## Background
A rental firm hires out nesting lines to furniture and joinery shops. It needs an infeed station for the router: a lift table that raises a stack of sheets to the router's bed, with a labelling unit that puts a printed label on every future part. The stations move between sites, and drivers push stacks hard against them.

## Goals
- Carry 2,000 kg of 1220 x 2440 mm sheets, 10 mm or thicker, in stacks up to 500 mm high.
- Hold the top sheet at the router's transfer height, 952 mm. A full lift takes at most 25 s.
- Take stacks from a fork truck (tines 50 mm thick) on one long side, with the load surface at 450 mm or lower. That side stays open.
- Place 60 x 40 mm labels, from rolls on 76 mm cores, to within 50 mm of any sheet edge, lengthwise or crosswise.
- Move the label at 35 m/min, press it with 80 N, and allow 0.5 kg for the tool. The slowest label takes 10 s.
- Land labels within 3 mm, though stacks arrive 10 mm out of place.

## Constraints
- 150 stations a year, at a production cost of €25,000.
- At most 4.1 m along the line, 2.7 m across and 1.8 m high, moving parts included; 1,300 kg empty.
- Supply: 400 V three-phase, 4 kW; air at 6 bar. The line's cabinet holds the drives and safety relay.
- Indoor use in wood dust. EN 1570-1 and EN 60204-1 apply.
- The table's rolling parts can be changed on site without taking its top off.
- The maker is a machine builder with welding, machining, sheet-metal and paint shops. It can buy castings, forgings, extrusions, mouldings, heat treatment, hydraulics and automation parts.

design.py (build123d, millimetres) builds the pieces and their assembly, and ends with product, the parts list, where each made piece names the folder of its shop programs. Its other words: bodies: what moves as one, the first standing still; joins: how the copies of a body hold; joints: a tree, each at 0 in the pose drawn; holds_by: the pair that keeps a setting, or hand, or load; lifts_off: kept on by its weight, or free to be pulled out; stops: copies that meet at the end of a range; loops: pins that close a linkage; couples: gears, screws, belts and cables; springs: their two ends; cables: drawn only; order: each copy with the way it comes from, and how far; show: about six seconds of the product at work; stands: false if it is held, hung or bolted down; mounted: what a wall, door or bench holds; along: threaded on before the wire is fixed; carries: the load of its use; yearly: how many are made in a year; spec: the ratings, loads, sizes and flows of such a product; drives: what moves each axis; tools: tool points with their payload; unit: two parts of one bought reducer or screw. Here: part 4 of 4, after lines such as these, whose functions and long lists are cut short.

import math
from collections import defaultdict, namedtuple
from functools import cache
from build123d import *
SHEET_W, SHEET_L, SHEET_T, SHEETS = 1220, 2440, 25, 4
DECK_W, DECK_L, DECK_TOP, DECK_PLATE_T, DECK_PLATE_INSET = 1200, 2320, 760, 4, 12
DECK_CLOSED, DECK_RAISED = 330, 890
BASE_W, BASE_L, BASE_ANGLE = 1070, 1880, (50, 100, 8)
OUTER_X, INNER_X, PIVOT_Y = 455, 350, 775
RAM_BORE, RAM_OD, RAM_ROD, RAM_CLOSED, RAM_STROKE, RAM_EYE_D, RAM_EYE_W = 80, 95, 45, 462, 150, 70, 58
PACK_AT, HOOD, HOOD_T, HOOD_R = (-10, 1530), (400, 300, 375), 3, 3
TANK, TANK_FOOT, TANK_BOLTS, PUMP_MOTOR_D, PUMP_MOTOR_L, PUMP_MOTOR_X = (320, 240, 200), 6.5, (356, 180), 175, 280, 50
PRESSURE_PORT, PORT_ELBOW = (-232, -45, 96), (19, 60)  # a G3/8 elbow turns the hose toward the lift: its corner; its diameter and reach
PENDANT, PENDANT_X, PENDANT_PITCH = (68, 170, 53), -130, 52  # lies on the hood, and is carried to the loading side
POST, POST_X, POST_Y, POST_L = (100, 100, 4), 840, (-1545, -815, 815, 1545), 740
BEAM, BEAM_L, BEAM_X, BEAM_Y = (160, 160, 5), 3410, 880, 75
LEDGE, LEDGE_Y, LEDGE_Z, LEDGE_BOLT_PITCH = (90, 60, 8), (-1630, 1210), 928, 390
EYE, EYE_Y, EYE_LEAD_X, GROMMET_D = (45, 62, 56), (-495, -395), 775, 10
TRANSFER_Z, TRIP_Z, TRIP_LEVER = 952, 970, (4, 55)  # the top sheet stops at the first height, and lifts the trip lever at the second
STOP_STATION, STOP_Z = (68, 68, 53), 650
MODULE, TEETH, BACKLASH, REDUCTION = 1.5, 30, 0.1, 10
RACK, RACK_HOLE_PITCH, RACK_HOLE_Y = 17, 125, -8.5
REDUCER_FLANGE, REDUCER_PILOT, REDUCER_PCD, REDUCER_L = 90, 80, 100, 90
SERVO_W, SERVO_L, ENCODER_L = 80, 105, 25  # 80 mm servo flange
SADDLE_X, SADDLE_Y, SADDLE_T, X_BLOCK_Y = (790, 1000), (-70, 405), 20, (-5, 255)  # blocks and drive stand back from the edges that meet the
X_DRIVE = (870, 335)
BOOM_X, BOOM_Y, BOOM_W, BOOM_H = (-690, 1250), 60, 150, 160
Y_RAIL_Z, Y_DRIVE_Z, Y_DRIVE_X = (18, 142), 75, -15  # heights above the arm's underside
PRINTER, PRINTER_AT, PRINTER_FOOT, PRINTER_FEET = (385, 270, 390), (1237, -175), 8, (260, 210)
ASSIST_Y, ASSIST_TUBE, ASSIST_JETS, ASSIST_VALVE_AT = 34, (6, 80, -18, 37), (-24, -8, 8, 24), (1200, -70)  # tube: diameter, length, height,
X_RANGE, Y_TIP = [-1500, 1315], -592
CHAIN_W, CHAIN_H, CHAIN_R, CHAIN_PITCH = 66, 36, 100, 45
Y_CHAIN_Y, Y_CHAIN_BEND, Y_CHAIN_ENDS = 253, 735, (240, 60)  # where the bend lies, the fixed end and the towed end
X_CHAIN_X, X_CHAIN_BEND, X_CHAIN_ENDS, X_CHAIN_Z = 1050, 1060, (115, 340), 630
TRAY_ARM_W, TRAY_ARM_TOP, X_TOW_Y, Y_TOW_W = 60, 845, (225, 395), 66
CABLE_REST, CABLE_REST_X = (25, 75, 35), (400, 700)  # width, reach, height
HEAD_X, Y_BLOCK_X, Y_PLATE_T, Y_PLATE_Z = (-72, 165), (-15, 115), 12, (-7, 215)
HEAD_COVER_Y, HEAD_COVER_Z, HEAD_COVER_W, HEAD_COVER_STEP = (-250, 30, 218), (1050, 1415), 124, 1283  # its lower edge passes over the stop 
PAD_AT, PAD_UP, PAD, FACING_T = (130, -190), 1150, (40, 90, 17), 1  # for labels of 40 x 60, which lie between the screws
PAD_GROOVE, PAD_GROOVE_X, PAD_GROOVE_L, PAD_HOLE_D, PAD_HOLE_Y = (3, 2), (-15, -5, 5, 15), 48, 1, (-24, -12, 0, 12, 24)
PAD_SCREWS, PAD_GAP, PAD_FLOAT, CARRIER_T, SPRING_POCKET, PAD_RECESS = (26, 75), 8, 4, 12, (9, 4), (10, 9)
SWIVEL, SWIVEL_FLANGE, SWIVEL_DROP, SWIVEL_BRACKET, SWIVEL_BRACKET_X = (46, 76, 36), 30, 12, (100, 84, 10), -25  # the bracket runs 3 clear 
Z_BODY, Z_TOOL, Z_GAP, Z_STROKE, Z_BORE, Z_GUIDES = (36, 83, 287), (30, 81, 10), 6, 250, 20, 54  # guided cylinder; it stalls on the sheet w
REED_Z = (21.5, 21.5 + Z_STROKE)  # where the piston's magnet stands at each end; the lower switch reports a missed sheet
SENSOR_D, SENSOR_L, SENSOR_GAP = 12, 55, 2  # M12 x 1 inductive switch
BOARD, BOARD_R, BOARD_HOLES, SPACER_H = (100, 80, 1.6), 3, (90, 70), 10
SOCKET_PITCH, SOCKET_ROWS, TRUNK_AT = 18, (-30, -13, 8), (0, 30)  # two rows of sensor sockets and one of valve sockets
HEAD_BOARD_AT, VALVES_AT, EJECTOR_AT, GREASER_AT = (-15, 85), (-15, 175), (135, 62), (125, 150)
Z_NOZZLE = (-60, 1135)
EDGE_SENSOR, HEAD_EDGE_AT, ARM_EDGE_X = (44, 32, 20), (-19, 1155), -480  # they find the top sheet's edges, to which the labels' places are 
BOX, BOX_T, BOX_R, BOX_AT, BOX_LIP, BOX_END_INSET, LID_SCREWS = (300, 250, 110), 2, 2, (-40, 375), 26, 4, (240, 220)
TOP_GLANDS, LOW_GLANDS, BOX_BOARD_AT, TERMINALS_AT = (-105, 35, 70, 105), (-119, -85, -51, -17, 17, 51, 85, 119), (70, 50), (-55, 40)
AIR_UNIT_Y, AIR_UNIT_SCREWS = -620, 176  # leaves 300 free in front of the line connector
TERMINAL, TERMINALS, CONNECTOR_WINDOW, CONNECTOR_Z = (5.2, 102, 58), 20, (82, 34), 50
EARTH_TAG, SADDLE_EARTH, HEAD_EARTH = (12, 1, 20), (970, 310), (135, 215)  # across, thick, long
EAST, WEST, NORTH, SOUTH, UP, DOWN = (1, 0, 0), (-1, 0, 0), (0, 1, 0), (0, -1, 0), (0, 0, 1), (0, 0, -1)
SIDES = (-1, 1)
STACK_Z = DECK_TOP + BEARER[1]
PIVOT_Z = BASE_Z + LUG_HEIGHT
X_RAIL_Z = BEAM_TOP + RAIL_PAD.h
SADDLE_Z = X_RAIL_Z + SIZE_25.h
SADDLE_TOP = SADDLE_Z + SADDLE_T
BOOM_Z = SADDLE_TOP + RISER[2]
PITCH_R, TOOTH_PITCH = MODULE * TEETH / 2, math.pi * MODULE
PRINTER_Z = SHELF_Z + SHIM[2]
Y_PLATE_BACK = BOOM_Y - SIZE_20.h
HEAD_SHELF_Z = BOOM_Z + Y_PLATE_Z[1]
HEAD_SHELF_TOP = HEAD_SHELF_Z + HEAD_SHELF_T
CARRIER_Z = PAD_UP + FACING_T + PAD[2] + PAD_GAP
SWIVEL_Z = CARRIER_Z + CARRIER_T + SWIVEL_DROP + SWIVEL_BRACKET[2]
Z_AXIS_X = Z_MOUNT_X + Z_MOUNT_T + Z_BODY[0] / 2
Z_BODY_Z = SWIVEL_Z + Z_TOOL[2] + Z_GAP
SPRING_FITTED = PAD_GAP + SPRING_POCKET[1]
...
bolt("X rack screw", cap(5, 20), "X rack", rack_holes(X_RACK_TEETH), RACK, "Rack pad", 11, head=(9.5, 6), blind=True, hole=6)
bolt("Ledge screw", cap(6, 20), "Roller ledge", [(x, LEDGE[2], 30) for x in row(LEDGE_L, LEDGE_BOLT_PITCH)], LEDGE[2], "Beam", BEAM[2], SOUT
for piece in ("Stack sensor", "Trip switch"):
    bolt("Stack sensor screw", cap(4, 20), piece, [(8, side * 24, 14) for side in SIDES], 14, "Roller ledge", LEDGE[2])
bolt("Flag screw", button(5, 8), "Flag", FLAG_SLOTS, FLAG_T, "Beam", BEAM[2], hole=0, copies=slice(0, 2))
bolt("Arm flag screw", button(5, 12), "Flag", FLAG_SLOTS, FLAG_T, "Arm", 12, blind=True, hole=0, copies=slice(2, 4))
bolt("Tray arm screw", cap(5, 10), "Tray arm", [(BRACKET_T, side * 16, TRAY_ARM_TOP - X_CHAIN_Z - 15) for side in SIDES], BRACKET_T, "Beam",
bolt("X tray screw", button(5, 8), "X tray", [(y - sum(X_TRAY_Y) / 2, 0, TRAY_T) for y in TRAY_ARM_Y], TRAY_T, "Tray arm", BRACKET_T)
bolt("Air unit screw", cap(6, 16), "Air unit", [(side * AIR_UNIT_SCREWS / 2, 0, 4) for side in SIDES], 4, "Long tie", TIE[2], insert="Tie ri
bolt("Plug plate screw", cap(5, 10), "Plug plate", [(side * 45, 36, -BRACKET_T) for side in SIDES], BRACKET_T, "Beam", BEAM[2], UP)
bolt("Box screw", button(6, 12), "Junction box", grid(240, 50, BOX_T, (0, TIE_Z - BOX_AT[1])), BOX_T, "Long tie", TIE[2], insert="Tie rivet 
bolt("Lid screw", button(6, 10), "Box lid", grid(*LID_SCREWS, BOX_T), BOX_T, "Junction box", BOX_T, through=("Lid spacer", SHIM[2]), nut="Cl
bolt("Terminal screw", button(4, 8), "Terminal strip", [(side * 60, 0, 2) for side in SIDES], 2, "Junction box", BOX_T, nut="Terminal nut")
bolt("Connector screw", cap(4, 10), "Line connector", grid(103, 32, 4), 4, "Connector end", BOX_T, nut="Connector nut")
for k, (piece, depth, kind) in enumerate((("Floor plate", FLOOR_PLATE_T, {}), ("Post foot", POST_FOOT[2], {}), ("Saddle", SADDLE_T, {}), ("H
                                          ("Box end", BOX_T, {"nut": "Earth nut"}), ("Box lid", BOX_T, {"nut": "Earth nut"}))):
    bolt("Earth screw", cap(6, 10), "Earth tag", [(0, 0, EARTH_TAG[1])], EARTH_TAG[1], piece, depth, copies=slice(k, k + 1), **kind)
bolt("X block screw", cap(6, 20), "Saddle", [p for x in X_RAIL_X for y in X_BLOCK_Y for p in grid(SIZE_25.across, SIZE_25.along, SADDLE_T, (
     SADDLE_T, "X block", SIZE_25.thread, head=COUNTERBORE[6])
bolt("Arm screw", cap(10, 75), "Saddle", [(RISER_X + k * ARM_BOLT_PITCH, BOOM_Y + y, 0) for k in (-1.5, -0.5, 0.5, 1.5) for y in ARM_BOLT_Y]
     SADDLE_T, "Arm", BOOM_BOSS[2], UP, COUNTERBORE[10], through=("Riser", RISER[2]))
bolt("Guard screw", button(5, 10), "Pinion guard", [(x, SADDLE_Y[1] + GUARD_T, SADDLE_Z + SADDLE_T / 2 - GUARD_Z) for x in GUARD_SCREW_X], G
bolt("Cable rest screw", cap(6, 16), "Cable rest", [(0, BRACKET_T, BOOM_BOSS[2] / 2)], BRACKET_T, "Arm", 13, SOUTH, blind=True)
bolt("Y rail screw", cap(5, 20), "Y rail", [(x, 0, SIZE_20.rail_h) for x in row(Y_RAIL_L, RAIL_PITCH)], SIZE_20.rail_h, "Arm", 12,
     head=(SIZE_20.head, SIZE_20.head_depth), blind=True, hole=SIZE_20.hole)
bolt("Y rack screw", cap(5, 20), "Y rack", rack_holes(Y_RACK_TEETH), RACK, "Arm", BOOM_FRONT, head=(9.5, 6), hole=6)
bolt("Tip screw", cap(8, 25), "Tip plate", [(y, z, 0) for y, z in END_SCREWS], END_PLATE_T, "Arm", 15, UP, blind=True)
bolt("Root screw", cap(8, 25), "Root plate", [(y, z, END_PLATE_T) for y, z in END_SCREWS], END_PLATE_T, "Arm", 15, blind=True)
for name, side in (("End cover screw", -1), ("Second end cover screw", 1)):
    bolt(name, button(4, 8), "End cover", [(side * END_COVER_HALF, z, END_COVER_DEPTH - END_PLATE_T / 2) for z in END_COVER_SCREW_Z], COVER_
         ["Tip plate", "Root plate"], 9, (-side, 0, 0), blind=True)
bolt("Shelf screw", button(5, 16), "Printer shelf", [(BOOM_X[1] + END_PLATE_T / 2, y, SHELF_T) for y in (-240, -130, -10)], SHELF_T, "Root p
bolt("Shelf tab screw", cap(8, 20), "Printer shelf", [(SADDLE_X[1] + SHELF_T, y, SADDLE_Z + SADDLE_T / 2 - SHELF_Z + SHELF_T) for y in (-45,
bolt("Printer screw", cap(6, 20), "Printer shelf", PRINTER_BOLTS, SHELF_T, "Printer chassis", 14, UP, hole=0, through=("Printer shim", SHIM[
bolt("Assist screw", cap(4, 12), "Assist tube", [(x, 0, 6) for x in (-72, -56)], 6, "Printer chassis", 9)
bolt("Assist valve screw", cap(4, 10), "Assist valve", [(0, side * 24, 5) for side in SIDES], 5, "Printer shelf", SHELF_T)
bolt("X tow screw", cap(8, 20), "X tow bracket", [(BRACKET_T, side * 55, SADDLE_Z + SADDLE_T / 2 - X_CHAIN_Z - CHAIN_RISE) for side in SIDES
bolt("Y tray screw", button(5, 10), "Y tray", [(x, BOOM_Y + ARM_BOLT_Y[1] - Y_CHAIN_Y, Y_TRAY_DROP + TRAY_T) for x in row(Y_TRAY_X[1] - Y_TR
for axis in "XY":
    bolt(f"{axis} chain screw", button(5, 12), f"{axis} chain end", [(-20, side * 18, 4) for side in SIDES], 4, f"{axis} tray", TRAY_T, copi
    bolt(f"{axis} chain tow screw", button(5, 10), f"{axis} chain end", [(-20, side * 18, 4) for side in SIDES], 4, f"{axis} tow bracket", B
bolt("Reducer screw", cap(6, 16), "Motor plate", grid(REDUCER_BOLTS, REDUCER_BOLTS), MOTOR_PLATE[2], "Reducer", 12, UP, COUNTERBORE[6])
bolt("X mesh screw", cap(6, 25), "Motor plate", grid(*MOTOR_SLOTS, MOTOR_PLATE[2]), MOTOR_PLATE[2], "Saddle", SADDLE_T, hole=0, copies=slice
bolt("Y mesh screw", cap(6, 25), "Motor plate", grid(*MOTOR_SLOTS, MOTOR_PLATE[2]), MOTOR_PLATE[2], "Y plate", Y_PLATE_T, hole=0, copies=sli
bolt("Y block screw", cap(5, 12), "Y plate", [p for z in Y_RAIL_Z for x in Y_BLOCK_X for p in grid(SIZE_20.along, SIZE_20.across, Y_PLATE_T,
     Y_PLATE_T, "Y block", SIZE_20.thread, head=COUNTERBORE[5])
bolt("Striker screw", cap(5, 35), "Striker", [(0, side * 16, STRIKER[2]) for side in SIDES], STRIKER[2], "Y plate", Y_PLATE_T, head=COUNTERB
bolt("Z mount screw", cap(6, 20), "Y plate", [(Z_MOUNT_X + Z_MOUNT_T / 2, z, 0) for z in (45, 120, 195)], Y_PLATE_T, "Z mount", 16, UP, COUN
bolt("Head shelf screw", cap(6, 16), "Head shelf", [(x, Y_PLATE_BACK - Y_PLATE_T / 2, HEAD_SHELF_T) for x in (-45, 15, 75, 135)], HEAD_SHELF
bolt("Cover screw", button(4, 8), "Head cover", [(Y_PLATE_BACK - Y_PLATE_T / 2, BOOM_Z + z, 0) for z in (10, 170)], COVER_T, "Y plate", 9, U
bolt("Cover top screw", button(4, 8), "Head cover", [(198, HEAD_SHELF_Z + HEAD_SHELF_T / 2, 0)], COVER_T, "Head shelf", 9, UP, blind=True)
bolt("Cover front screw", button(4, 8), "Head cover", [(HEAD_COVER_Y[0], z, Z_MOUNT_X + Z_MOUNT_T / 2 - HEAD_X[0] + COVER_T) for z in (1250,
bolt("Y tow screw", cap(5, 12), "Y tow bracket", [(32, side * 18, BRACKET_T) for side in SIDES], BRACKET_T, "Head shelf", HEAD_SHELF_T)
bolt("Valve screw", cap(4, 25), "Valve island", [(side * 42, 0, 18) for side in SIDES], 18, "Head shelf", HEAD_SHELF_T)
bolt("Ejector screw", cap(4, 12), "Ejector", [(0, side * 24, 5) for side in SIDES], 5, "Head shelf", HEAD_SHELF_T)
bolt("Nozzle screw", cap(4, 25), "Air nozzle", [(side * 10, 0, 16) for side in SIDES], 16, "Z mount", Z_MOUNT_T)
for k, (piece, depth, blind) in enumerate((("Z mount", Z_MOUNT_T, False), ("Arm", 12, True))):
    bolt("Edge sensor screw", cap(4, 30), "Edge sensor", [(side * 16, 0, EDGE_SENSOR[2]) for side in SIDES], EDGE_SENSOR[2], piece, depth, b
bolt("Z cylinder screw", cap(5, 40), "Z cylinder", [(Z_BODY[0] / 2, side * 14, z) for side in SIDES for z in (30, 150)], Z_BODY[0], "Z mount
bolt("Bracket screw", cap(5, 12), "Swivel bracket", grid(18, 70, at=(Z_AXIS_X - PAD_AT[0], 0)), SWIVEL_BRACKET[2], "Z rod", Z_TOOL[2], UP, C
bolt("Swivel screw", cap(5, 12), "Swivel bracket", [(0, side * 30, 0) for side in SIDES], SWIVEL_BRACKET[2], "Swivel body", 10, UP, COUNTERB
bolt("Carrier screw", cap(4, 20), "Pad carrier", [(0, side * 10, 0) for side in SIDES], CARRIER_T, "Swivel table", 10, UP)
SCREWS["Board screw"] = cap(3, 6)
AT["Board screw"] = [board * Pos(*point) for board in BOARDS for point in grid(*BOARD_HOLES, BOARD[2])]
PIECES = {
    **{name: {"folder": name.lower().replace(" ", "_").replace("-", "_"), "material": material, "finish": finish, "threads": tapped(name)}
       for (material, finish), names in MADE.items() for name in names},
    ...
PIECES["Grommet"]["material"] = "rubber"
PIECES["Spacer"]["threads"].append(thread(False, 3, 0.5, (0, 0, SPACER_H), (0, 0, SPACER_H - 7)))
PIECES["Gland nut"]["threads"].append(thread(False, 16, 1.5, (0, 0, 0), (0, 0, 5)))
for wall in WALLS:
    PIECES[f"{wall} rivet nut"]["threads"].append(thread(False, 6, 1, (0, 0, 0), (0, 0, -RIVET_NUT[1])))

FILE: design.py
def each(*pieces):
    """Names of copies: "Post" gives all posts, ("Post", 1, 2) the first two."""
    return [f"{piece[0]}-{k}" for entry in pieces for piece in [(entry, *range(1, len(AT[entry]) + 1)) if isinstance(entry, str) else entry] for k in piece[1:]]


def span(piece, first, last):
    return piece, *range(first, last + 1)


def place_of(copy):
    piece, _, number = copy.rpartition("-")
    return AT[piece][int(number) - 1]


def join(kind, firsts, seconds):
    """Joins each of the first copies to each of the second."""
    return [[a, b, kind] for a in each(*firsts) for b in each(*seconds)]


def join_nearest(kind, firsts, seconds):
    """Joins each of the first copies to the nearest of the second."""
    return [[a, min(each(*seconds), key=lambda b: (place_of(b).position - place_of(a).position).length), kind] for a in each(*firsts)]


def arm_pieces(k):
    """Plates, strips and bosses of scissor arm k."""
    return span("Arm plate", 2 * k - 1, 2 * k), span("Arm strip", 2 * k - 1, 2 * k), ("Pivot boss", k), ("Axle boss", k), ("Outer hub", k) if k < 3 else ("Inner hub", k - 2)


def put(way, travel, *pieces):
    return {"put": [name for entry in pieces for name in ([entry] if entry[0] == "@" else each(entry))], "from": tidy(way), "travel": travel}


def put_by(path, *pieces):
    return {"put": put(UP, 0, *pieces)["put"], "path": [tidy(move) for move in path]}


def seat(travel, *pieces, way=UP, then=()):
    """Steps that bring each copy in along its own axis; then: the moves that lead to there, from that place outward."""
    ways = defaultdict(list)
    for copy in each(*pieces):
        ways[tidy(heading(place_of(copy), way))].append(copy)
    return [{"put": names, **({"path": [tidy(Vector(axis) * travel), *then]} if then else {"from": axis, "travel": travel})} for axis, names in ways.items()]


def screw_in(*pieces, then=()):
    return [step for piece in pieces for step in seat(SCREWS[piece if isinstance(piece, str) else piece[0]][2] + 10, piece, then=then)]


def secure(*pins, then):
    """Keeper, its two screws and the grease nipple of each of these pins."""
    steps = []
    for k in pins:
        place = AT["Keeper"][k - 1]
        screws = ("Keeper screw", 2 * k - 1, 2 * k) if k <= 8 else ("Boss screw", 2 * k - 17, 2 * k - 16)
        steps += [put_by([heading(place, EAST) * 7, heading(place, UP) * 16, *then], ("Keeper", k)), *screw_in(screws, then=then), *seat(10, ("Grease nipple", k), then=then)]
    return steps


def swung_in(name, pivot, angle, *path):
    """Slides in tilted, with its rollers in their tracks, and is then lowered."""
    return {**put_by(path, name), "turn": {"at": tidy(pivot), "axis": EAST, "angle": angle}}


def group(name, *steps):
    return {"group": name, "steps": list(steps)}


def one_by_one(way, travel, *pieces):
    return [{"put": [copy], "from": tidy(way), "travel": travel} for copy in each(*pieces)]


def arm_group(k):
    plates, strips, *bosses = arm_pieces(k)
    way = heading(ARMS[k - 1], UP)
    return group(f"arm {k}", put(way, 60, plates[:2]), *one_by_one(way, 60, strips), put(way, 60, plates[::2]), put(way, 90, *bosses),
                 put(EAST if k % 2 else WEST, 40, ("Foot doubler", k) if k < 3 else ("Centre doubler", k - 2)))


def drive_group(k):
    way = heading(DRIVES[k - 1], DOWN)
    return group(f"drive {k}", put(way, 60, *[(name, k) for name in ("Reducer", "Reducer shaft", "Servo", "Servo rotor")]), put(way, 70, ("Motor plate", k)),
                 *screw_in(span("Reducer screw", 4 * k - 3, 4 * k)), put(way, 60, ("Pinion", k)), *seat(15, ("Set screw", k)))


def lead(d, finish, *stops):
    """A cable through corners, each rounded; a body's name applies to the points after it."""
    points, body = [], None
    for stop in stops:
        if isinstance(stop, str):
            body = stop
        else:
            points.append((body, Vector(stop)))
    through = [(*points[0], points[1][1] - points[0][1])]
    for (_, before), (body, at), (_, after) in zip(points, points[1:], points[2:]):
        back, on = at - before, after - at
        r = min(max(4 * d, min(back.length, on.length) / 4), back.length / 2.05, on.length / 2.05)
        through += [(body, at - back.normalized() * r, back), (body, at + on.normalized() * r, on)]
    through.append((*points[-1], points[-1][1] - points[-2][1]))
    return {"d": d, "finish": finish, "through": [[body, tidy(at), tidy(way.normalized())] for body, at, way in through]}


def terminal(k, v, above=0):
    """A point on terminal k, v from its middle."""
    return spot(AT["Terminal strip"][0], (k - (TERMINALS + 1) / 2) * TERMINAL[0], v, TERMINAL[2] + above)


def to_tag(k, above=3):
    """The approach to an earth tag's barrel."""
    return [spot(AT["Earth tag"][k - 1], EARTH_TAG[2] + beyond, 0, z) for beyond, z in ((25, above), (0, 3))]


def in_box(gland, shift=0, socket=None, clamp=None):
    """From a terminal, or from a socket of the base board, out through a gland; the first glands look up, the others down."""
    start = spot(BOARDS[0], *SOCKETS[socket - 1], BOARD[2]) if socket else terminal(clamp, 30 if gland <= len(TOP_GLANDS) else -30)
    top = Vector(BOX_BACK.position.X + 88, start.Y, start.Z)
    return "frame", start, top, *(spot(AT["Gland"][gland - 1], 0, 0, z) + Vector(0, shift, 0) for z in (-30, 70))


def from_socket(piece, k):
    return "frame", *(spot(AT[piece][k - 1], 0, 0, z) for z in (-8, -110))


def in_chain(axis, bodies, lane, layer=0, beyond=0):
    """Along an energy chain, from beyond its fixed end to beyond its towed end."""
    bend, (fixed, towed), r, low = AT[f"{axis} chain bend"][0], AT[f"{axis} chain end"], CHAIN_R - layer, CHAIN_H / 2 + layer
    turn = [spot(bend, r * u, lane, low + r * (1 + v)) for u, v in ((0.41, -1), (1, -0.41), (1, 0.41), (0.41, 1))]
    return bodies[0], spot(fixed, -beyond, lane, low), f"{axis} chain", *turn, bodies[1], spot(towed, -beyond, lane, CHAIN_H - low)


def in_x_chain(lane, layer):
    *way, end = in_chain("X", ("frame", "saddle"), -lane, layer, 90)
    return *way, Vector(end.X, X_TOW_Y[0] - 45, end.Z)


def in_y_chain(lane, x_lane):
    x, y, under = X_CHAIN_X + x_lane, Y_CHAIN_Y + lane, BOOM_Z + CABLE_REST[2] + 5
    way = in_chain("Y", ("saddle", "head"), lane, 0, 85)
    return (x, X_TOW_Y[0] - 45, SADDLE_Z - 40), (x, y, under), (way[1].X, y, under), *way, way[-1] + Vector(0, 0, 70)


def plug(k, encoder):
    """The approach to a servo's power or encoder plug."""
    out, z = (SERVO_W / 2 + 6, REDUCER_L + SERVO_L + 12) if encoder else (SERVO_W / 2 + 12, REDUCER_L + SERVO_L - 24)
    return spot(DRIVES[k - 1], out + 70, 0, z), spot(DRIVES[k - 1], out, 0, z)


def from_valve(k, port):
    top = spot(AT["Valve island"][0], 17 * (k - 2.5), 16 * port, 52)
    return "head", top, top + Vector(0, 0, 24 + 7 * k), (HEAD_X[1] - 65 + 4 * port, top.Y, top.Z + 24 + 7 * k)


def to_board(k, u, v):
    return spot(BOARDS[k - 1], u, v, 45), spot(BOARDS[k - 1], u, v, BOARD[2])


def to_stop(k, below):
    """The approach to a stop station's gland."""
    return [spot(AT["Stop station"][k - 1], -u, 0, STOP_STATION[2] / 2) for u in (below, STOP_STATION[0] / 2 + 22)]


def tail(k, beyond=0):
    return spot(AT["Switch"][k - 1], 0, 0, SENSOR_L + 8 + beyond)


RUBBER, TUBE, EARTH = "black rubber", "black plastic", "#8cb028 plastic"
PACK, AIR, ASSIST = AT["Oil tank"][0], AT["Air unit"][0], AT["Assist valve"][0]
Z_PORT_Y, REED_X = PAD_AT[1] + Z_BODY[1] / 2 + 20, Z_AXIS_X + Z_BODY[0] / 2 + 4
UNDER_DECK, OUT_OF_BOX = [(0, 0, -200), (0, 600, 0)], [(BOX[2], 0, 0)]
HEAD_TOP = HEAD_COVER_Z[1] + 70
LIFT_RANGE = [round(ram_line(height).length - RAM_L, 2) for height in (DECK_CLOSED, DECK_RAISED)]
TRANSFER = round(ram_line(DECK_TOP + TRANSFER_Z - STACK_Z - SHEETS * SHEET_T).length - RAM_L - 0.05, 2)
TOUCH, SQUEEZE = PAD_UP - TRANSFER_Z, 3  # 2 bar and the slide's weight give 80 N, at which Z stalls on the pad's springs
PRESS = [{"move": {"Z": z, "pad float": max(0, z - TOUCH)}, "seconds": seconds} for z, seconds in ((TOUCH, 0.3), (TOUCH + SQUEEZE, 0.1), (TOUCH, 0.1), (0, 0.2))]
RACK_FORCE = 2.4 * REDUCTION * 0.94 / PITCH_R * 1000
RAM_FORCE = 2 * 16 * math.pi * RAM_BORE**2 / 4  # both cylinders share one hose; their force is listed on the first


def swing(angle_of):
    """The range of a lift hinge, from its angle with the deck closed, as drawn and raised."""
    return sorted(round(math.degrees(angle_of(height) - angle_of(DECK_TOP)), 2) for height in (DECK_CLOSED, DECK_RAISED))


def lean(height):
    way = heading(scissors(height)[0], EAST)
    return math.atan2(way.Z, way.Y)


def joint(name, kind, on, moves, at, axis, travel=None):
    return {"name": name, "type": kind, "on": on, "moves": moves, "at": tidy(at), "axis": tidy(axis), **({"range": travel} if travel else {})}


product = {
    "name": "Nesting line infeed station: scissor lift table with labelling arm",
    "yearly": 150,
    "pieces": PIECES,
    "bodies": {
        "frame": each("Base side"),
        "outer arms": each(*arm_pieces(1), *arm_pieces(2), "Foot doubler", "Foot tube", "Foot lug", span("Bush", 1, 4), ("Roller axle", 1, 2), "Centre pin",
                           ("Pivot pin", 5, 6), ("Keeper", 5, 6, 9, 10, 13, 14), ("Grease nipple", 5, 6, 9, 10, 13, 14), span("Keeper screw", 9, 12), ("Boss screw", 1, 2, 3, 4, 9, 10, 11, 12)),
        "inner arms": each(*arm_pieces(3), *arm_pieces(4), "Centre doubler", "Centre tube", "Tie tube", "Rod lug", span("Bush", 5, 8), "Centre bush", ("Roller axle", 3, 4),
                           ("Pivot pin", 7, 8), ("Keeper", 7, 8, 11, 12), ("Grease nipple", 7, 8, 11, 12), span("Keeper screw", 13, 16), span("Boss screw", 5, 8)),
        "deck": each("Deck plate", "Deck side", "Deck end", "Deck cross tube", "Deck rib", "Deck track", "Bearer", "Bearer cap", span("Pivot lug", 5, 8), ("Pivot pin", 3, 4), ("Keeper", 3, 4),
                     ("Grease nipple", 3, 4), span("Keeper screw", 5, 8), "Sheet", "Top sheet"),
        **{f"roller {k}": each(("Roller", k), span("Bush", 7 + 2 * k, 8 + 2 * k)) for k in (1, 2, 3, 4)},
        **{f"{part} {k}": [f"Cylinder {part}-{k}"] for part in ("barrel", "rod") for k in (1, 2)},
        "saddle": each("Saddle", "X block", "X block screw", "Riser", "Arm", "Arm screw", "Dowel", "Y rail", "Y rail screw", "Y rack", "Y rack screw", "Tip plate", "Tip screw", "Root plate",
                       "Root screw", "End cover", "End cover screw", "Second end cover screw", "Head buffer", ("Flag", 3, 4), "Arm flag screw", "Printer shelf", "Shelf screw",
                       "Shelf tab screw", "Printer chassis", "Printer cover", "Printer window", "Printer display", "Label roll", "Ribbon", "Printer screw", "X tow bracket", "X tow screw",
                       "X chain tow screw", span("Switch", 3, 5), span("Switch nut", 3, 5), "Y tray", "Y tray screw", ("X chain end", 2), ("Y chain end", 1), ("Chain nut", 3, 4), "Y chain screw", ("Motor plate", 1), ("Reducer", 1), ("Servo", 1),
                       span("Reducer screw", 1, 4), "X mesh screw", "X mesh washer", "Pinion guard", "Guard screw", "Cable rest", "Cable rest screw", "Printer shim", "Printer washer",
                       ("Earth tag", 3), ("Earth screw", 3), "Assist tube", "Assist screw", "Assist valve", "Assist valve screw", ("Edge sensor", 2), ("Edge sensor screw", 3, 4)),
        "head": each("Y plate", "Y block", "Y block screw", "Striker", "Striker screw", "Head shelf", "Head shelf screw", "Z mount", "Z mount screw", "Head cover", "Cover screw",
                     "Cover top screw", "Cover front screw", "Y tow bracket", "Y tow screw", ("Y chain end", 2), "Y chain tow screw", "Valve island", "Valve screw", "Ejector", "Ejector screw", "Greaser",
                     "Air nozzle", "Nozzle screw", "Z cylinder", "Z cylinder screw", span("Switch", 6, 8), span("Switch nut", 6, 8), "Head board", span("Spacer", 5, 8),
                     span("Board screw", 5, 8), ("Motor plate", 2), ("Reducer", 2), ("Servo", 2), span("Reducer screw", 5, 8), "Y mesh screw", "Y mesh washer", ("Earth tag", 4), ("Earth screw", 4),
                     ("Edge sensor", 1), ("Edge sensor screw", 1, 2)),
        **{f"{axis} pinion": each(("Pinion", k), ("Reducer shaft", k), ("Set screw", k)) for k, axis in ((1, "X"), (2, "Y"))},
        **{f"{axis} rotor": each(("Servo rotor", k)) for k, axis in ((1, "X"), (2, "Y"))},
        **{f"{axis} chain": each(f"{axis} chain bend") for axis in "XY"},
        "Z slide": each("Z rod", "Swivel bracket", "Bracket screw", "Swivel body", "Swivel screw"),
        "carrier": each("Swivel table", "Pad carrier", "Carrier screw", "Pad spring", "Pad screw"),
        "pad": each("Pad", "Pad facing", "Pad fitting"),
        "trip lever": each("Trip lever"),
    },

    # Welds are MIG fillets and butts, and TIG on the junction box.
    # Screws and nuts on the scissors, the saddle, the head and the chains go in with medium threadlocker, which isn't listed as a join
    "joins": [
        *join("weld", ["Base side"], ["Base end"]), *join_nearest("weld", ["Base foot"], ["Base side"]), *join_nearest("weld", ["Base foot"], ["Base end"]),
        *join("weld", ["Floor plate"], ["Base side"]), *join_nearest("weld", ["Hold-down bar", "Lifting loop", ("Stop post", 3, 4)], ["Base side"]),
        *join("weld", [("Stop post", 1, 2)], [("Base end", 1)]), *join_nearest("weld", [span("Pivot lug", 1, 4)], ["Base foot"]),
        *[weld for k in range(1, 5) for weld in join("weld", arm_pieces(k)[:1], arm_pieces(k)[1:])],
        *join_nearest("weld", ["Foot doubler"], [("Arm plate", 2, 3)]), *join("weld", ["Foot tube"], ["Foot doubler", "Foot lug"]), *join("weld", ["Tie tube"], [("Arm plate", 5, 8)]),
        *join_nearest("weld", ["Centre doubler"], [("Arm plate", 5, 8)]), *join_nearest("weld", ["Centre doubler"], ["Inner hub"]), *join("weld", ["Centre tube"], ["Centre doubler", "Rod lug"]),
        *join_nearest("press", [span("Bush", 1, 8)], ["Pivot boss"]), *join_nearest("press", [span("Bush", 9, 16)], ["Roller"]), *join_nearest("press", ["Centre bush"], ["Inner hub"]),
        *join("weld", ["Deck side"], ["Deck end", "Deck cross tube"]), *join("weld", ["Deck rib"], ["Deck cross tube"]), *join("weld", ["Deck track"], [("Deck cross tube", 1)]),
        *join("weld", ["Deck plate"], ["Deck side", "Deck end", "Deck cross tube", "Deck rib", "Deck track", "Bearer", span("Pivot lug", 5, 8)]),
        *join("weld", [span("Pivot lug", 5, 8)], [("Deck cross tube", 2)]), *join_nearest("weld", [("Pivot lug", 6, 8)], ["Deck side"]), *join_nearest("weld", ["Bearer cap"], ["Bearer"]),
        *join("rests", [("Sheet", 1)], ["Bearer"]), ["Sheet-2", "Sheet-1", "rests"], ["Sheet-3", "Sheet-2", "rests"], ["Top sheet-1", "Sheet-3", "rests"],
        *join_nearest("weld", ["Post foot", "Post cap"], ["Post"]), *[weld for piece in ("Post foot", "Post cap") for weld in join_nearest("weld", ["Fender post"], [piece])],
        *join("weld", [("Short tie", 1)], [("Post", 1, 2)]), *join("weld", ["Long tie"], [("Post", 2, 3)]),
        *join("weld", [("Short tie", 2)], [("Post", 3, 4)]), *join("weld", ["Beam"], ["Beam pad", "Beam cap", "Rail pad", "Rack pad"]),
        ["Pack hood-1", "Pack back-1", "weld"], ["Pad facing-1", "Pad-1", "glue"], ["Pendant-1", "Pack hood-1", "rests"], *join_nearest("crimp", ["Fender rivet nut"], ["Fender post"]),
        *join_nearest("crimp", ["Post rivet nut"], ["Post"]), *join("crimp", ["Tie rivet nut"], ["Long tie"]), *join("crimp", ["Beam rivet nut"], ["Beam"]),
        *join("weld", ["Junction box"], ["Box end", "Connector end"]), *join("press", ["Clinch nut"], ["Junction box"]), ["Lid gasket-1", "Box lid-1", "glue"],
        *join("press", ["Dowel"], ["Saddle"]),  # m6 in H7; both end holes are blind, so a dowel can't work out
    ],
    "joints": [
        joint("base pivot", "hinge", "frame", "inner arms", (0, PIVOT_Y, PIVOT_Z), WEST, swing(lean)),
        joint("centre pivot", "hinge", "inner arms", "outer arms", OUTER.position, EAST, swing(lambda height: 2 * lean(height))),
        joint("deck pivot", "hinge", "outer arms", "deck", (0, PIVOT_Y, DECK_PIN_Z), WEST, swing(lean)),
        *[joint(f"roller {k}", "hinge", "outer arms" if k < 3 else "inner arms", f"roller {k}", roller.position, EAST) for k, roller in enumerate(AT["Roller"], 1)],
        *[joint(f"cylinder foot {k}", "hinge", "outer arms", f"barrel {k}", AT["Cylinder barrel"][k - 1].position, EAST) for k in (1, 2)],
        *[joint(name, "slide", f"barrel {k}", f"rod {k}", AT["Cylinder rod"][k - 1].position, RAM_WAY, LIFT_RANGE) for k, name in ((1, "lift"), (2, "second ram"))],
        joint("X", "slide", "frame", "saddle", (BEAM_X, sum(X_BLOCK_Y) / 2, X_RAIL_Z), NORTH, X_RANGE),
        joint("Y", "slide", "saddle", "head", (sum(Y_BLOCK_X) / 2, BOOM_Y, BOOM_Z + BOOM_H / 2), EAST, Y_RANGE),
        joint("Z", "slide", "head", "Z slide", (Z_AXIS_X, PAD_AT[1], SWIVEL_Z), DOWN, [0, Z_STROKE]),
        joint("swivel", "hinge", "Z slide", "carrier", (*PAD_AT, SWIVEL_Z), UP, [0, 90]),
        joint("pad float", "slide", "carrier", "pad", (*PAD_AT, CARRIER_Z), UP, [0, PAD_FLOAT]),
        {**joint("trip", "hinge", "frame", "trip lever", AT["Trip lever"][0].position, NORTH, [0, 80]), "holds_by": "load"},
        *[joint(f"{axis} {part}", "hinge", on, f"{axis} {part}", drive.position, heading(drive, UP))
          for axis, on, drive in zip("XY", ("saddle", "head"), DRIVES) for part in ("pinion", "rotor")],
        *[{**joint(f"{axis} chain", "slide", on, f"{axis} chain", AT[f"{axis} chain bend"][0].position, way, [end / 2 for end in travel]), "lifts_off": True}
          for axis, on, way, travel in (("X", "frame", NORTH, X_RANGE), ("Y", "saddle", EAST, Y_RANGE))],
    ],
    "loops": [
        {"type": "slot", "between": ["frame", "roller 1"], "at": tidy(AT["Roller"][0].position), "axis": EAST, "along": NORTH},
        {"type": "slot", "between": ["deck", "roller 3"], "at": tidy(AT["Roller"][2].position), "axis": EAST, "along": NORTH},
        *[{"between": [f"rod {k}", "inner arms"], "at": tidy(AT["Cylinder rod"][k - 1].position), "axis": EAST} for k in (1, 2)],
    ],
    "stops": [
        {"joint": "lift", "at": LIFT_RANGE[0], "between": ["Deck cross tube-1", "Stop post-1"]},
        {"joint": "pad float", "at": 0, "between": ["Pad screw-1", "Pad-1"]},
        {"joint": "pad float", "at": PAD_FLOAT, "between": ["Pad-1", "Carrier screw-1"]},
    ],
    "couples": [couple for k, axis, hand in ((1, "X", -1), (2, "Y", 1)) for couple in (
        {"follows": f"{axis} pinion", "drive": axis, "ratio": hand * math.degrees(1 / PITCH_R), "between": [f"Pinion-{k}", f"{axis} rack-1"]},
        {"follows": f"{axis} rotor", "drive": f"{axis} pinion", "ratio": REDUCTION, "between": [f"Servo rotor-{k}", f"Reducer shaft-{k}"], "unit": True},
        {"follows": f"{axis} chain", "drive": axis, "ratio": 0.5, "cable": True})],  # a chain's upper run unrolls its bend, which is drawn as sliding
    "springs": [{"copy": copy, "from": ["pad", tidy(place_of(copy).position)], "to": ["carrier", tidy(spot(place_of(copy), 0, 0, SPRING_FITTED))]} for copy in each("Pad spring")],
    "drives": [
        {"joint": "lift", "by": ["Cylinder barrel-1", "Cylinder rod-1"], "rated": round(RAM_FORCE), "peak": round(RAM_FORCE), "speed": 7, "brake": True},
        *[{"joint": axis, "by": [f"Servo-{k}", f"Servo rotor-{k}"], "rated": round(RACK_FORCE), "peak": round(3 * RACK_FORCE), "speed": 583, "brake": False} for k, axis in ((1, "X"), (2, "Y"))],
        {"joint": "Z", "by": ["Z cylinder-1", "Z rod-1"], "rated": 140, "peak": 140, "speed": 300, "brake": True},  # upward, at 6 bar
        {"joint": "swivel", "by": ["Swivel body-1", "Swivel table-1"], "rated": 1, "peak": 1, "speed": 300, "brake": False},
    ],
    # the pad carries only a label; the 0.5 kg is what its axes are sized for
    "tools": [{"on": "Pad facing-1", "at": (*PAD_AT, PAD_UP), "payload_kg": 0.5}, {"on": "Bearer-3", "at": (0, 0, STACK_Z), "payload_kg": 2000}],
    "carries": [{"on": each("Bearer"), "newtons": 19620}],
    # Supplies come from the line's cabinet, each behind its own breaker there.
    # Through the plug plate, each in a screened cable of its own that runs unbroken from its socket; separators in the chains keep power and signals apart:
    #   230 V 3~ 13 A peak each, two 750 W servo drives -> motor sockets -> X servo (X chain), Y servo (both chains)
    #   5 V              signal sockets 1-2 -> X and Y encoders; 3 -> the printer's data port
    # Through the line connector and the terminal strip, with a partition after the mains terminals:
    #   400 V 3~ 5 A     pump contactor with overload -> pump motor
    #   230 V 1 A        printer (X chain), whose 24 V applicator port opens the assist valve while a label is fed
    #   24 V 4 A         base board in the junction box: inputs 1-2 lift switches, 3 stack height, 4 edge sensor on the arm, 5-7 X switches, 8 air pressure; output 1 lowering valve
    #                    head board (both chains): inputs 1-3 Y switches, 4-5 reed switches, 6 vacuum, 7 edge sensor; outputs 1-4 Z, swivel, vacuum and air jet valves
    #                    limit switches and the stack sensor are on while the way is free, so a blown fuse or a cut lead stops the move
    #   24 V, hard-wired, past both boards and the controller:
    #                    trip switch in series with the pump contactor's coil; the pendant's hold-to-run button in series with the lowering valve
    #                    two channels through both stop stations, the pendant's stop and the line's barrier -> safety relay. At once it drops the pump contactor, the lowering valve,
    #                    the dump valve and the supply of all valve outputs, and has both servos brake at peak torque (stop category 1: X stands in 15 mm, Y in 9); 0.2 s later it takes their torque off
    #   earth            a core in each motor and printer cable, and a wire each to the lift's base, the side frame, the saddle, the head, the box and its lid
    #   air 6 bar        shut-off valve -> air unit -> dump valve -> valve island (both chains) and assist valve (X chain);  oil 16 MPa  valve block -> tee -> both cylinders
    #                    the island's supply gallery -> pilot port of Z's check valve, which is open while the air is on, and holds Z up once it is vented
    "cables": [
        # the energy chains' straight runs change their length, so they are drawn as cables
        *[lead(26, TUBE, *in_chain(axis, bodies, side * 13.5)) for axis, bodies in (("X", ("frame", "saddle")), ("Y", ("saddle", "head"))) for side in SIDES],
        # oil
        lead(16, RUBBER, "frame", *(spot(PACK, *PRESSURE_PORT) - Vector(0, PORT_ELBOW[1] + y, 0) for y in (0, 100)), (-345, 1235, 12), (-300, 1110, 12), (-135, 1080, 12), (-100, 990, 135), (-100, 880, 135),
             (-100, 790, 12), (0, 660, 14), (0, 540, 31), spot(AT["Hose tee"][0], 0, 38, 15)),
        *[lead(13, RUBBER, "frame", spot(AT["Hose tee"][0], side * 14, -38, 15), (side * 14, 150, 31), (side * 30, 40, 10), (side * 30, -330, 10),
               f"barrel {k}", spot(barrel, 170, 0, 85), spot(barrel, RAM_BORE / 2 + 38, 0, 85)) for k, side, barrel in zip((1, 2), SIDES, AT["Cylinder barrel"])],
        # lift: pump, lowering valve, switches, stack sensor, trip switch
        lead(10, RUBBER, *in_box(5, clamp=1), (1010, -165, 6), (1010, 620, 6), (620, 620, 6), (620, 1400, 6), (300, PACK_AT[1], 6), spot(PACK, 310, 0, 300), spot(PACK, PUMP_MOTOR_X + PUMP_MOTOR_D / 2 + 40, 0, 300)),
        lead(7, RUBBER, *in_box(6, socket=9), (990, -130, 5), (990, 590, 5), (590, 590, 5), (590, 1230, 5), (-150, 1230, 40), (-420, 1420, 40), (-400, 1560, 350), spot(PACK, -299, -10, TANK[2] + 150), spot(PACK, -299, -10, TANK[2] + 78)),
        lead(4, RUBBER, *in_box(7, -2.5, 1), (900, -98, 4), (590, -98, 4), (590, -850, 4), tail(1, 30) + Vector(80, 0, 0), tail(1, 30), tail(1)),
        lead(4, RUBBER, *in_box(7, 2.5, 2), (900, -88, 4), (575, -88, 4), (575, -560, 4), tail(2, 30) + Vector(50, 100, 0), tail(2, 30), tail(2)),
        *[lead(4, RUBBER, *in_box(8, 2.5 * side, **start), (EYE_LEAD_X, y, 180), (EYE_LEAD_X, y, LEDGE_Z + 40), spot(AT[piece][0], EYE[0] / 2, 0, 40))
          for piece, start, side, y in zip(("Stack sensor", "Trip switch"), ({"socket": 3}, {"clamp": 8}), SIDES, EYE_Y)],
        # air unit: pressure switch and dump valve
        lead(4, RUBBER, *in_box(9, -2.5, 8), (1030, -230, 150), spot(AIR, 0, -150, 120), spot(AIR, 0, 0, 120), spot(AIR, 0, 0, 72)),
        lead(4, RUBBER, *in_box(9, 2.5, clamp=10), (1040, -230, 160), spot(AIR, 48, -140, 110), spot(AIR, 48, 45, 110), spot(AIR, 48, 45, 46)),
        # inside the junction box: the mains cores and the 24 V cores, each in a sleeve, and the board's trunk
        *[lead(d, RUBBER, "frame", *(spot(AT["Line connector"][0], u, 0, z) for z in (-20, -33)), terminal(-1, v, 10), terminal(k, v, 28), terminal(k, v / 2, 28), terminal(k, v / 2))
          for d, u, v, k in ((9, -20, -30, 2), (12, 20, -85, 9))],
        lead(7, RUBBER, "frame", terminal(18, 30), terminal(18, 30, 28), spot(BOARDS[0], *TRUNK_AT, 76), to_board(1, *TRUNK_AT)[1]),
        # stop stations, and the pendant with its slack
        lead(5, RUBBER, *in_box(10, 2.5, clamp=12), (1030, 20, 4), (1030, POST_Y[3] + 150, 4), (POST_X, POST_Y[3] + 150, 4), *to_stop(1, 530)),
        lead(5, RUBBER, *in_box(10, -2.5, clamp=11), (1060, 0, 4), (1060, POST_Y[0] + 200, 4), *to_stop(2, 450)),
        lead(8, RUBBER, *in_box(11, clamp=14), (1055, 60, 5), (1055, 1600, 5), (1055, 1780, 5), (-60, 1780, 5), (-60, 1860, 5), (900, 1860, 5), (900, 1740, 14), (PACK_AT[0] + PENDANT_X, 1740, 14),
             *(spot(AT["Pendant"][0], 0, PENDANT[1] / 2 + y, PENDANT[2] / 2) for y in (125, 22))),
        # earth
        lead(4, EARTH, *in_box(12, 2.5, clamp=19), (945, 110, 4), (BASE_W / 2 - 135, 110, 4), *to_tag(1)),
        lead(4, EARTH, *in_box(12, -2.5, clamp=19), (1045, 76, 4), (1045, POST_Y[1], 4), *to_tag(2, 8)),
        lead(4, EARTH, *in_box(4, clamp=19), *in_x_chain(-13, 5.5), (X_CHAIN_X - 13, 180, 990), (X_CHAIN_X - 10, SADDLE_EARTH[1], SADDLE_TOP + 25), *to_tag(3, 14)),
        lead(4, EARTH, "saddle", *reversed(to_tag(3, 14)), *in_y_chain(-10, -10)[1:], (HEAD_EARTH[0], Y_CHAIN_Y + 30, HEAD_TOP), *to_tag(4, 12)),
        *[lead(4, EARTH, "frame", terminal(20, v), terminal(20, v, 25), *to_tag(k, 12)) for k, v in ((5, -15), (6, -44))],
        # X axis, the arm's edge sensor, printer and air assist
        lead(10, RUBBER, *from_socket("Motor socket", 1), *in_x_chain(-21.5, -5.5), (X_CHAIN_X - 20, 180, 980), (X_CHAIN_X - 20, X_DRIVE[1], 1080), *plug(1, False)),
        lead(7, RUBBER, *from_socket("Signal socket", 1), *in_x_chain(22, -5.5), (X_CHAIN_X + 35, 195, 965), (X_CHAIN_X + 35, X_DRIVE[1] + 15, 1070), *plug(1, True)),
        *[lead(4, RUBBER, *in_box(3, 3 * (k - 4), k + 2), *in_x_chain(4.2 * (k - 3) - 1, 5.5), (X_CHAIN_X + 45, 180, tail(k).Z + 30), tail(k, 45), tail(k)) for k in (3, 4, 5)],
        lead(4, RUBBER, *in_box(3, socket=4), *in_x_chain(11.6, 5.5), (X_CHAIN_X + 12, 180, 1000), (X_CHAIN_X + 12, 226, BOOM_Z + CABLE_REST[2] + 2), (100, 222, BOOM_Z + CABLE_REST[2] + 2), (-300, 214, 1183), (BOOM_X[0] + 40, 222, 1183),
             (BOOM_X[0], 315, 1170), (BOOM_X[0], 315, 1090), *(spot(AT["Edge sensor"][1], EDGE_SENSOR[0] / 2 + u, 0, EDGE_SENSOR[2] / 2) for u in (150, 0))),
        *[lead(d, RUBBER, *start, *in_x_chain(lane, layer), (1150, 180, 960 + up), (1220, 250, 990 + up), (1400, 250, 990 + up), (1700, 0, 1000 + up), (1700, y, 1150), (PRINTER_AT[0] + PRINTER[0] + 28, y, 1180))
          for d, start, lane, layer, up, y in ((8, in_box(1, clamp=3), -11.5, -5.5, 0, -70), (6, from_socket("Signal socket", 3), 16.8, 5.5, 30, -110))],
        lead(6, TUBE, "frame", spot(AIR, 80, -10, 32), spot(AIR, 125, -10, 32), (975, AIR_UNIT_Y + 140, 570), *in_x_chain(-7, 5.5), (X_CHAIN_X + 20, 180, 1040), (1110, 10, 1035), *(spot(ASSIST, x, 0, 30) for x in (-50, -9))),
        lead(6, TUBE, "saddle", *(spot(ASSIST, 0, -10, z) for z in (45, 130)), *(spot(AT["Assist tube"][0], ASSIST_TUBE[2], y, ASSIST_TUBE[3]) for y in (60, 20))),
        lead(4, RUBBER, "saddle", *(spot(ASSIST, 0, 10, z) for z in (45, 75)), *((PRINTER_AT[0] + x, PRINTER_AT[1] + PRINTER[1] / 2 + y, PRINTER_Z + 65) for x, y in ((-20, 30), (60, 30), (60, 0)))),
        # head: Y servo, signals, air
        lead(10, RUBBER, *from_socket("Motor socket", 2), *in_x_chain(-21.5, 5.5), *in_y_chain(-21, -21), (85, -15, HEAD_TOP), (85, -15, 1375), (Y_DRIVE_X, -15, 1375), *plug(2, False)),
        lead(7, RUBBER, *from_socket("Signal socket", 2), *in_x_chain(23.3, 5.5), *in_y_chain(22, 22), (70, 0, HEAD_TOP + 15), (70, 0, 1395), (Y_DRIVE_X - 15, 0, 1395), *plug(2, True)),
        lead(9, RUBBER, *in_box(2, clamp=16), *in_x_chain(8.5, -5.5), *in_y_chain(10, 8), (75, 125, HEAD_TOP), (75, 125, 1360), *to_board(2, *TRUNK_AT)),
        lead(8, TUBE, "frame", spot(AIR, 80, 10, 32), spot(AIR, 115, 10, 32), (975, AIR_UNIT_Y + 125, 585), *in_x_chain(-2, -5.5), *in_y_chain(-1, -2), (100, 195, HEAD_TOP), (100, 195, HEAD_SHELF_TOP + 9),
             spot(AT["Valve island"][0], 48, 20, 9)),
        *[lead(6, TUBE, *from_valve(1, side), (Z_AXIS_X + 25, -30, max(z, 1380)), (Z_AXIS_X, Z_PORT_Y + 45, z), (Z_AXIS_X, Z_PORT_Y, z)) for side, z in zip(SIDES, (Z_BODY_Z + 12, Z_BODY_Z + Z_BODY[2] - 12))],
        *[lead(4, TUBE, *from_valve(2, side), (112 + 3 * side, 20, 1400), (112 + 3 * side, -20, 1200), (120 + 3 * side, -110, 1330), "Z slide", spot(AT["Swivel body"][0], 0, side * 25, SWIVEL[2] + 70),
               spot(AT["Swivel body"][0], 0, side * 25, SWIVEL[2] + 16)) for side in SIDES],
        lead(6, TUBE, *from_valve(3, 1), spot(AT["Ejector"][0], -35, 50, 75), spot(AT["Ejector"][0], 0, 50, 40), spot(AT["Ejector"][0], 0, 18, 40)),
        lead(6, TUBE, "head", spot(AT["Ejector"][0], 0, 0, 88), spot(AT["Ejector"][0], 0, 0, 190), (270, -15, 1450), (420, -20, 1270), (470, -20, 1100), (400, -20, 1052), (140, -20, 1052),
             spot(AT["Pad fitting"][0], 0, 0, 140), "Z slide", spot(AT["Pad fitting"][0], 0, 0, 70), "pad", spot(AT["Pad fitting"][0], 0, 0, 18)),
        lead(6, TUBE, *from_valve(4, -1), (100, 0, 1400), (70, Z_NOZZLE[0], 1300), spot(AT["Air nozzle"][0], 0, 60, 8), spot(AT["Air nozzle"][0], 0, 11, 8)),
        *[lead(4, RUBBER, "head", tail(k), tail(k, 35), *to_board(2, *SOCKETS[k - 6])) for k in (6, 7, 8)],
        *[lead(3, RUBBER, "head", (REED_X, PAD_AT[1], Z_BODY_Z + z), (REED_X + 20, PAD_AT[1], Z_BODY_Z + z), (REED_X + 6, -5, 1350), (20, 10, 1355), *to_board(2, *SOCKETS[k - 1]))
          for k, z in zip((4, 5), REED_Z)],
        lead(4, RUBBER, "head", spot(AT["Ejector"][0], -10, 0, 48), spot(AT["Ejector"][0], -60, 0, 55), *to_board(2, *SOCKETS[5])),
        lead(4, RUBBER, "head", *(spot(AT["Edge sensor"][0], 0, v, EDGE_SENSOR[2] / 2) for v in (EDGE_SENSOR[1] / 2, 190)), (20, 15, 1360), *to_board(2, *SOCKETS[6])),
        *[lead(3, RUBBER, "head", spot(AT["Valve island"][0], 17 * (k - 2.5), -29, 44), spot(AT["Valve island"][0], 17 * (k - 2.5), -45, 50), *to_board(2, *SOCKETS[7 + k])) for k in (1, 2, 3, 4)],
        # pilot air for Z's check valve
        lead(4, TUBE, "head", *(spot(AT["Valve island"][0], x, -20, 9) for x in (48, 95)), (80, 10, 1325), (90, -60, 1300), *((Z_AXIS_X, Z_PORT_Y - 8, Z_BODY_Z + z) for z in (62, 18))),
        # grease, from the cup over the flags' path to the Y pinion's teeth
        lead(4, "white plastic", "head", *(spot(AT["Greaser"][0], 0, 0, z) for z in (-20, -50)), (GREASER_AT[0], Y_PLATE_BACK + 6, HEAD_SHELF_Z - 6),
             *[(sum(Y_BLOCK_X) / 2, Y_PLATE_BACK + 6, z) for z in (HEAD_SHELF_Z - 6, BOOM_Z + Y_DRIVE_Z)], (Y_DRIVE_X + PITCH_R + 5, BOOM_Y - RACK / 2, BOOM_Z + Y_DRIVE_Z)),
    ],
    "order": [
        # the lift's base
        put(UP, 20, "Base foot"), put(UP, 120, "Base side"), put(UP, 120, "Base end"), put(UP, 120, "Floor plate"), put(UP, 120, span("Pivot lug", 1, 4)), put(UP, 120, "Stop post"),
        put(UP, 30, "Hold-down bar"), put(UP, 120, "Lifting loop"), put(UP, 120, "Hose tee", ("Earth tag", 1)), *screw_in("Tee screw", ("Earth screw", 1)),
        # the scissors, on a bench
        *[arm_group(k) for k in (1, 2, 3, 4)],
        *[group(f"roller {k}", put(UP, 10, ("Roller", k)), *seat(25, span("Bush", 7 + 2 * k, 8 + 2 * k))) for k in (1, 2, 3, 4)],
        group("outer frame", put(UP, 10, "@arm 1"), put(EAST, 30, "Foot tube"), put(heading(OUTER, EAST), 80, "Foot lug"), put(EAST, 30, "@arm 2"), *seat(25, span("Bush", 1, 4))),
        group("inner frame", put(UP, 10, "@arm 3"), put(EAST, 30, "Centre tube", "Tie tube"), put(heading(INNER, EAST), 120, "Rod lug"), put(EAST, 30, "@arm 4"),
              *seat(25, span("Bush", 5, 8)), *seat(80, "Centre bush")),
        group("scissors", put(UP, 10, "@outer frame"), put(UP, 900, "@inner frame"), *seat(170, "Centre pin"),
              *[put(heading(OUTER, NORTH), 500, ("Cylinder barrel", k), ("Cylinder rod", k)) for k in (1, 2)], *seat(100, span("Pivot pin", 5, 8)),
              *[put(UP, 100, f"@roller {k}") for k in (1, 2, 3, 4)], *seat(110, "Roller axle"),
              *secure(*range(5, 15), then=[(0, 0, 900)])),
        swung_in("@scissors", AT["Roller"][0].position, 8, (0, 200, 0), (0, 0, 300)), *seat(100, ("Pivot pin", 1, 2)), *secure(1, 2, then=[(0, 0, 900)]),
        put(UP, 60, ("Switch", 1, 2)), put(UP, 60, ("Switch nut", 1, 2)),
        # the deck, welded in its jig
        group("deck", put(UP, 10, "Deck side"), put(UP, 100, "Deck end"), put(UP, 100, "Deck cross tube"), put(UP, 100, "Deck rib"), put(UP, 20, "Deck plate"), put(DOWN, 110, "Deck track"),
              put(DOWN, 100, span("Pivot lug", 5, 8)), put(UP, 20, "Bearer"), *seat(20, "Bearer cap")),
        swung_in("@deck", AT["Roller"][2].position, 10, (0, -300, -300 * math.tan(math.radians(10))), (0, 0, 400)),
        *seat(100, ("Pivot pin", 3, 4), then=UNDER_DECK), *secure(3, 4, then=UNDER_DECK),
        # the power unit
        put(NORTH, 50, "Pack tray"), put(UP, 60, "Oil tank", "Pump motor", "Valve block", "Lowering coil"), *seat(60, "Tank screw", then=[(0, 300, 0)]),
        group("hood", put(UP, 10, "Pack hood"), put(NORTH, 20, "Pack back")), put(UP, 500, "@hood"), *screw_in("Hood screw", "Rear hood screw"), put(UP, 20, "Pendant", "Pendant button"),

        # the side frame and its beam
        group("side frame", put(UP, 10, "Post foot"), put(UP, 20, "Post"), put(EAST, 110, "Short tie", "Long tie"), put(UP, 20, "Post cap"), put(WEST, 90, "Fender post"),
              *seat(20, "Post rivet nut", "Fender rivet nut", "Tie rivet nut"),
              put(WEST, 20, "Fender"), put(WEST, 20, "Fender washer"), *screw_in("Fender screw"), put(EAST, 20, "Chock"), *screw_in("Chock screw"),
              *[put(way, 20, ("Stop station", k), ("Stop button", k)) for k, way in ((1, NORTH), (2, EAST))], *seat(70, "Stop screw"), put(UP, 20, ("Earth tag", 2)), *screw_in(("Earth screw", 2))),
        put(EAST, 100, "@side frame"), put(UP, 45, "Jack nut"), put(UP, 45, "Jack screw"),
        group("beam", put(UP, 10, "Beam"), put(DOWN, 20, "Beam pad"), *seat(20, "Beam cap"), put(UP, 20, "Rack pad"), put(UP, 20, "Rail pad"), *seat(20, "Beam rivet nut")),
        put(UP, 50, "@beam"), *screw_in("Beam screw"), put(UP, 120, "Roller ledge"), *screw_in("Ledge screw"), put(UP, 30, "X rail", "X rack"), *screw_in("X rail screw", "X rack screw"),
        *[put(SOUTH, 2000, ("X block", k, k + 2)) for k in (2, 1)], *[group(f"stop {k}", put(UP, 10, ("Stop plate", k)), *seat(15, ("Buffer", k))) for k in (1, 2)],
        put(SOUTH, 60, "@stop 1"), put(NORTH, 60, "@stop 2"), *screw_in("Stop plate screw"),
        put(UP, 20, "Guide roller", "Stack sensor", "Grommet"), put(UP, 20, "Trip switch", "Trip lever"), *screw_in("Stack sensor screw"),
        put(DOWN, 20, "Plug plate"), *screw_in("Plug plate screw"), *seat(15, "Motor socket", "Signal socket"),
        put(EAST, 30, ("Flag", 1, 2), "Tray arm"), *screw_in("Flag screw", "Tray arm screw"), put(UP, 40, "X tray"), *screw_in("X tray screw"),
        # the junction box, fitted out on a bench
        group("box", put(EAST, 10, "Junction box"), *seat(10, "Clinch nut", then=[(0, 320, 0)]), put(NORTH, 20, "Box end"), put(SOUTH, 20, "Connector end"),
              *seat(25, "Gland", "Line connector"), *screw_in("Connector screw"), *seat(45, "Gland nut", then=OUT_OF_BOX),
              *seat(30, "Connector nut", ("Earth tag", 5), then=OUT_OF_BOX), *screw_in(("Earth screw", 5), then=OUT_OF_BOX), *seat(15, ("Earth nut", 1)),
              put(EAST, 120, "Terminal strip", span("Spacer", 1, 4)), put(EAST, 120, "Terminal screw"), *seat(15, "Terminal nut", "Spacer nut"),
              put(EAST, 110, "Base board"), put(EAST, 110, span("Board screw", 1, 4))),
        put(EAST, 20, "@box"), put(EAST, 20, "Air unit", "Shut-off valve", "Dump valve"), put(EAST, 120, "Box screw"), *screw_in("Air unit screw"),
        group("lid", put(EAST, 10, "Box lid"), put(WEST, 10, "Lid gasket"), put(WEST, 10, "Lid spacer", ("Earth tag", 6)), *screw_in(("Earth screw", 6)), *seat(15, ("Earth nut", 2))),
        put(EAST, 60, "@lid"), *screw_in("Lid screw"),
        # saddle and arm
        group("arm", put(UP, 10, "Saddle"), put(UP, 20, "Dowel"), put(UP, 70, "Riser"), put(UP, 30, "Arm"), *screw_in("Arm screw"), put(SOUTH, 30, "Y rail", "Y rack"), *screw_in("Y rail screw", "Y rack screw")),
        put(UP, 50, "@arm"), *screw_in("X block screw"), put(NORTH, 120, "Pinion guard"), *screw_in("Guard screw"), put(UP, 20, ("Earth tag", 3)), *screw_in(("Earth screw", 3)),
        *[drive_group(k) for k in (1, 2)], put(UP, 80, "@drive 1"), put(UP, 20, "X mesh washer"), *screw_in("X mesh screw"), put(NORTH, 20, "Cable rest"), *screw_in("Cable rest screw"),
        *[put(WEST, 900, ("Y block", k, k + 2)) for k in (2, 1)], put(WEST, 20, "Tip plate"), put(EAST, 20, "Root plate"), *screw_in("Tip screw", "Root screw"), *seat(15, "Head buffer"),
        *seat(30, "End cover", way=DOWN), *screw_in("End cover screw", "Second end cover screw"), put(UP, 30, ("Flag", 3, 4)), *screw_in("Arm flag screw"),
        put(UP, 60, "Y tray"), *screw_in("Y tray screw"), put(EAST, 20, "X tow bracket"), *screw_in("X tow screw"),
        put_by([(0, 0, 3), (0, -450, 0)], "Printer shelf"), *screw_in("Shelf screw", "Shelf tab screw"),
        put(UP, 20, "Printer shim"), put(UP, 30, "Printer chassis", "Printer cover", "Printer window", "Printer display", "Label roll", "Ribbon"), put(DOWN, 20, "Printer washer"), *screw_in("Printer screw"),
        put(WEST, 60, "Assist tube"), put(UP, 20, "Assist valve"), *screw_in("Assist screw", "Assist valve screw"),
        # the head
        group("carriage", put(UP, 10, "Y plate"), put(NORTH, 20, "Striker"), *screw_in("Striker screw"), put(SOUTH, 20, "Z mount"), *screw_in("Z mount screw")),
        put(SOUTH, 50, "@carriage"), *screw_in("Y block screw"), put(SOUTH, 80, "@drive 2"), put(SOUTH, 20, "Y mesh washer"), *screw_in("Y mesh screw"), put(UP, 20, "Head shelf"), *screw_in("Head shelf screw"),
        put(EAST, 20, "Air nozzle"), *seat(20, "Edge sensor"), *screw_in("Nozzle screw", "Edge sensor screw"),
        group("applicator", put(UP, 10, "Z cylinder", "Z rod"), put(DOWN, 20, "Swivel bracket"), *screw_in("Bracket screw"), put(UP, 30, "Swivel body", "Swivel table"), *screw_in("Swivel screw"),
              put(DOWN, 20, "Pad carrier"), *screw_in("Carrier screw")),
        group("pad", put(UP, 10, "Pad"), put(DOWN, 10, "Pad facing"), *seat(10, "Pad fitting")),
        put(EAST, 30, "@applicator"), *screw_in("Z cylinder screw"), put(DOWN, 20, "Pad spring"), put(DOWN, 20, "@pad"), put(DOWN, 40, "Pad screw"),
        *seat(60, span("Switch", 3, 8)), *seat(60, span("Switch nut", 3, 8)), put(UP, 30, "Valve island", "Ejector", "Greaser", "Y tow bracket", span("Spacer", 5, 8), ("Earth tag", 4)), put(UP, 20, "Head board"),
        *screw_in("Valve screw", "Ejector screw", "Y tow screw", span("Board screw", 5, 8), ("Earth screw", 4)),
        put(UP, 40, "Y chain bend", "Y chain end"), *screw_in("Y chain screw", "Y chain tow screw"), put_by([(0, 0, 40), (120, 0, 0)], "X chain bend", "X chain end"), *screw_in("X chain screw", "X chain tow screw"), *one_by_one(DOWN, 20, "Chain nut"),
        put(WEST, 140, "Head cover"), *screw_in("Cover screw", "Cover top screw", "Cover front screw"),
        *one_by_one(WEST, 1400, "Sheet", "Top sheet"),
    ],
    "show": [
        {"move": {"lift": LIFT_RANGE[0]}, "seconds": 1},
        {"move": {"lift": TRANSFER, "Y": Y_RANGE[1]}, "seconds": 1.4},
        {"move": {"X": -850, "Y": -350, "swivel": 90}, "seconds": 1.1},
        *PRESS,
        {"move": {"X": 0, "Y": Y_RANGE[1], "swivel": 0}, "seconds": 0.9},
        {"move": {"X": 800, "Y": 250}, "seconds": 0.8},
        *PRESS,
        {"move": {"X": 0, "Y": 0, "lift": 0}, "seconds": 0.8},
    ],
    "stands": False,
    "mounted": each("Base foot", "Post foot", "Pack tray"),  # by floor anchors, of which only the holes are drawn
    "spec": {
        "grams": 1000000 + SHEETS * 50000,
        "volts": 400,
        "watts": 4000,
        "flows": [{"of": "air", "bar": 0.6, "in": (PAD_AT[0] + PAD_GROOVE_X[1], PAD_AT[1] + PAD_HOLE_Y[1], PAD_UP + FACING_T + PAD_GROOVE[1] / 2), "out": tidy(spot(AT["Pad fitting"][0], 0, 0, -8)), "bore": PAD_HOLE_D}],  # vacuum through the pad
        "loads": [{"on": "Pad facing-1", "newtons": 80, "way": UP, "at": (*PAD_AT, PAD_UP)}],
    },
}
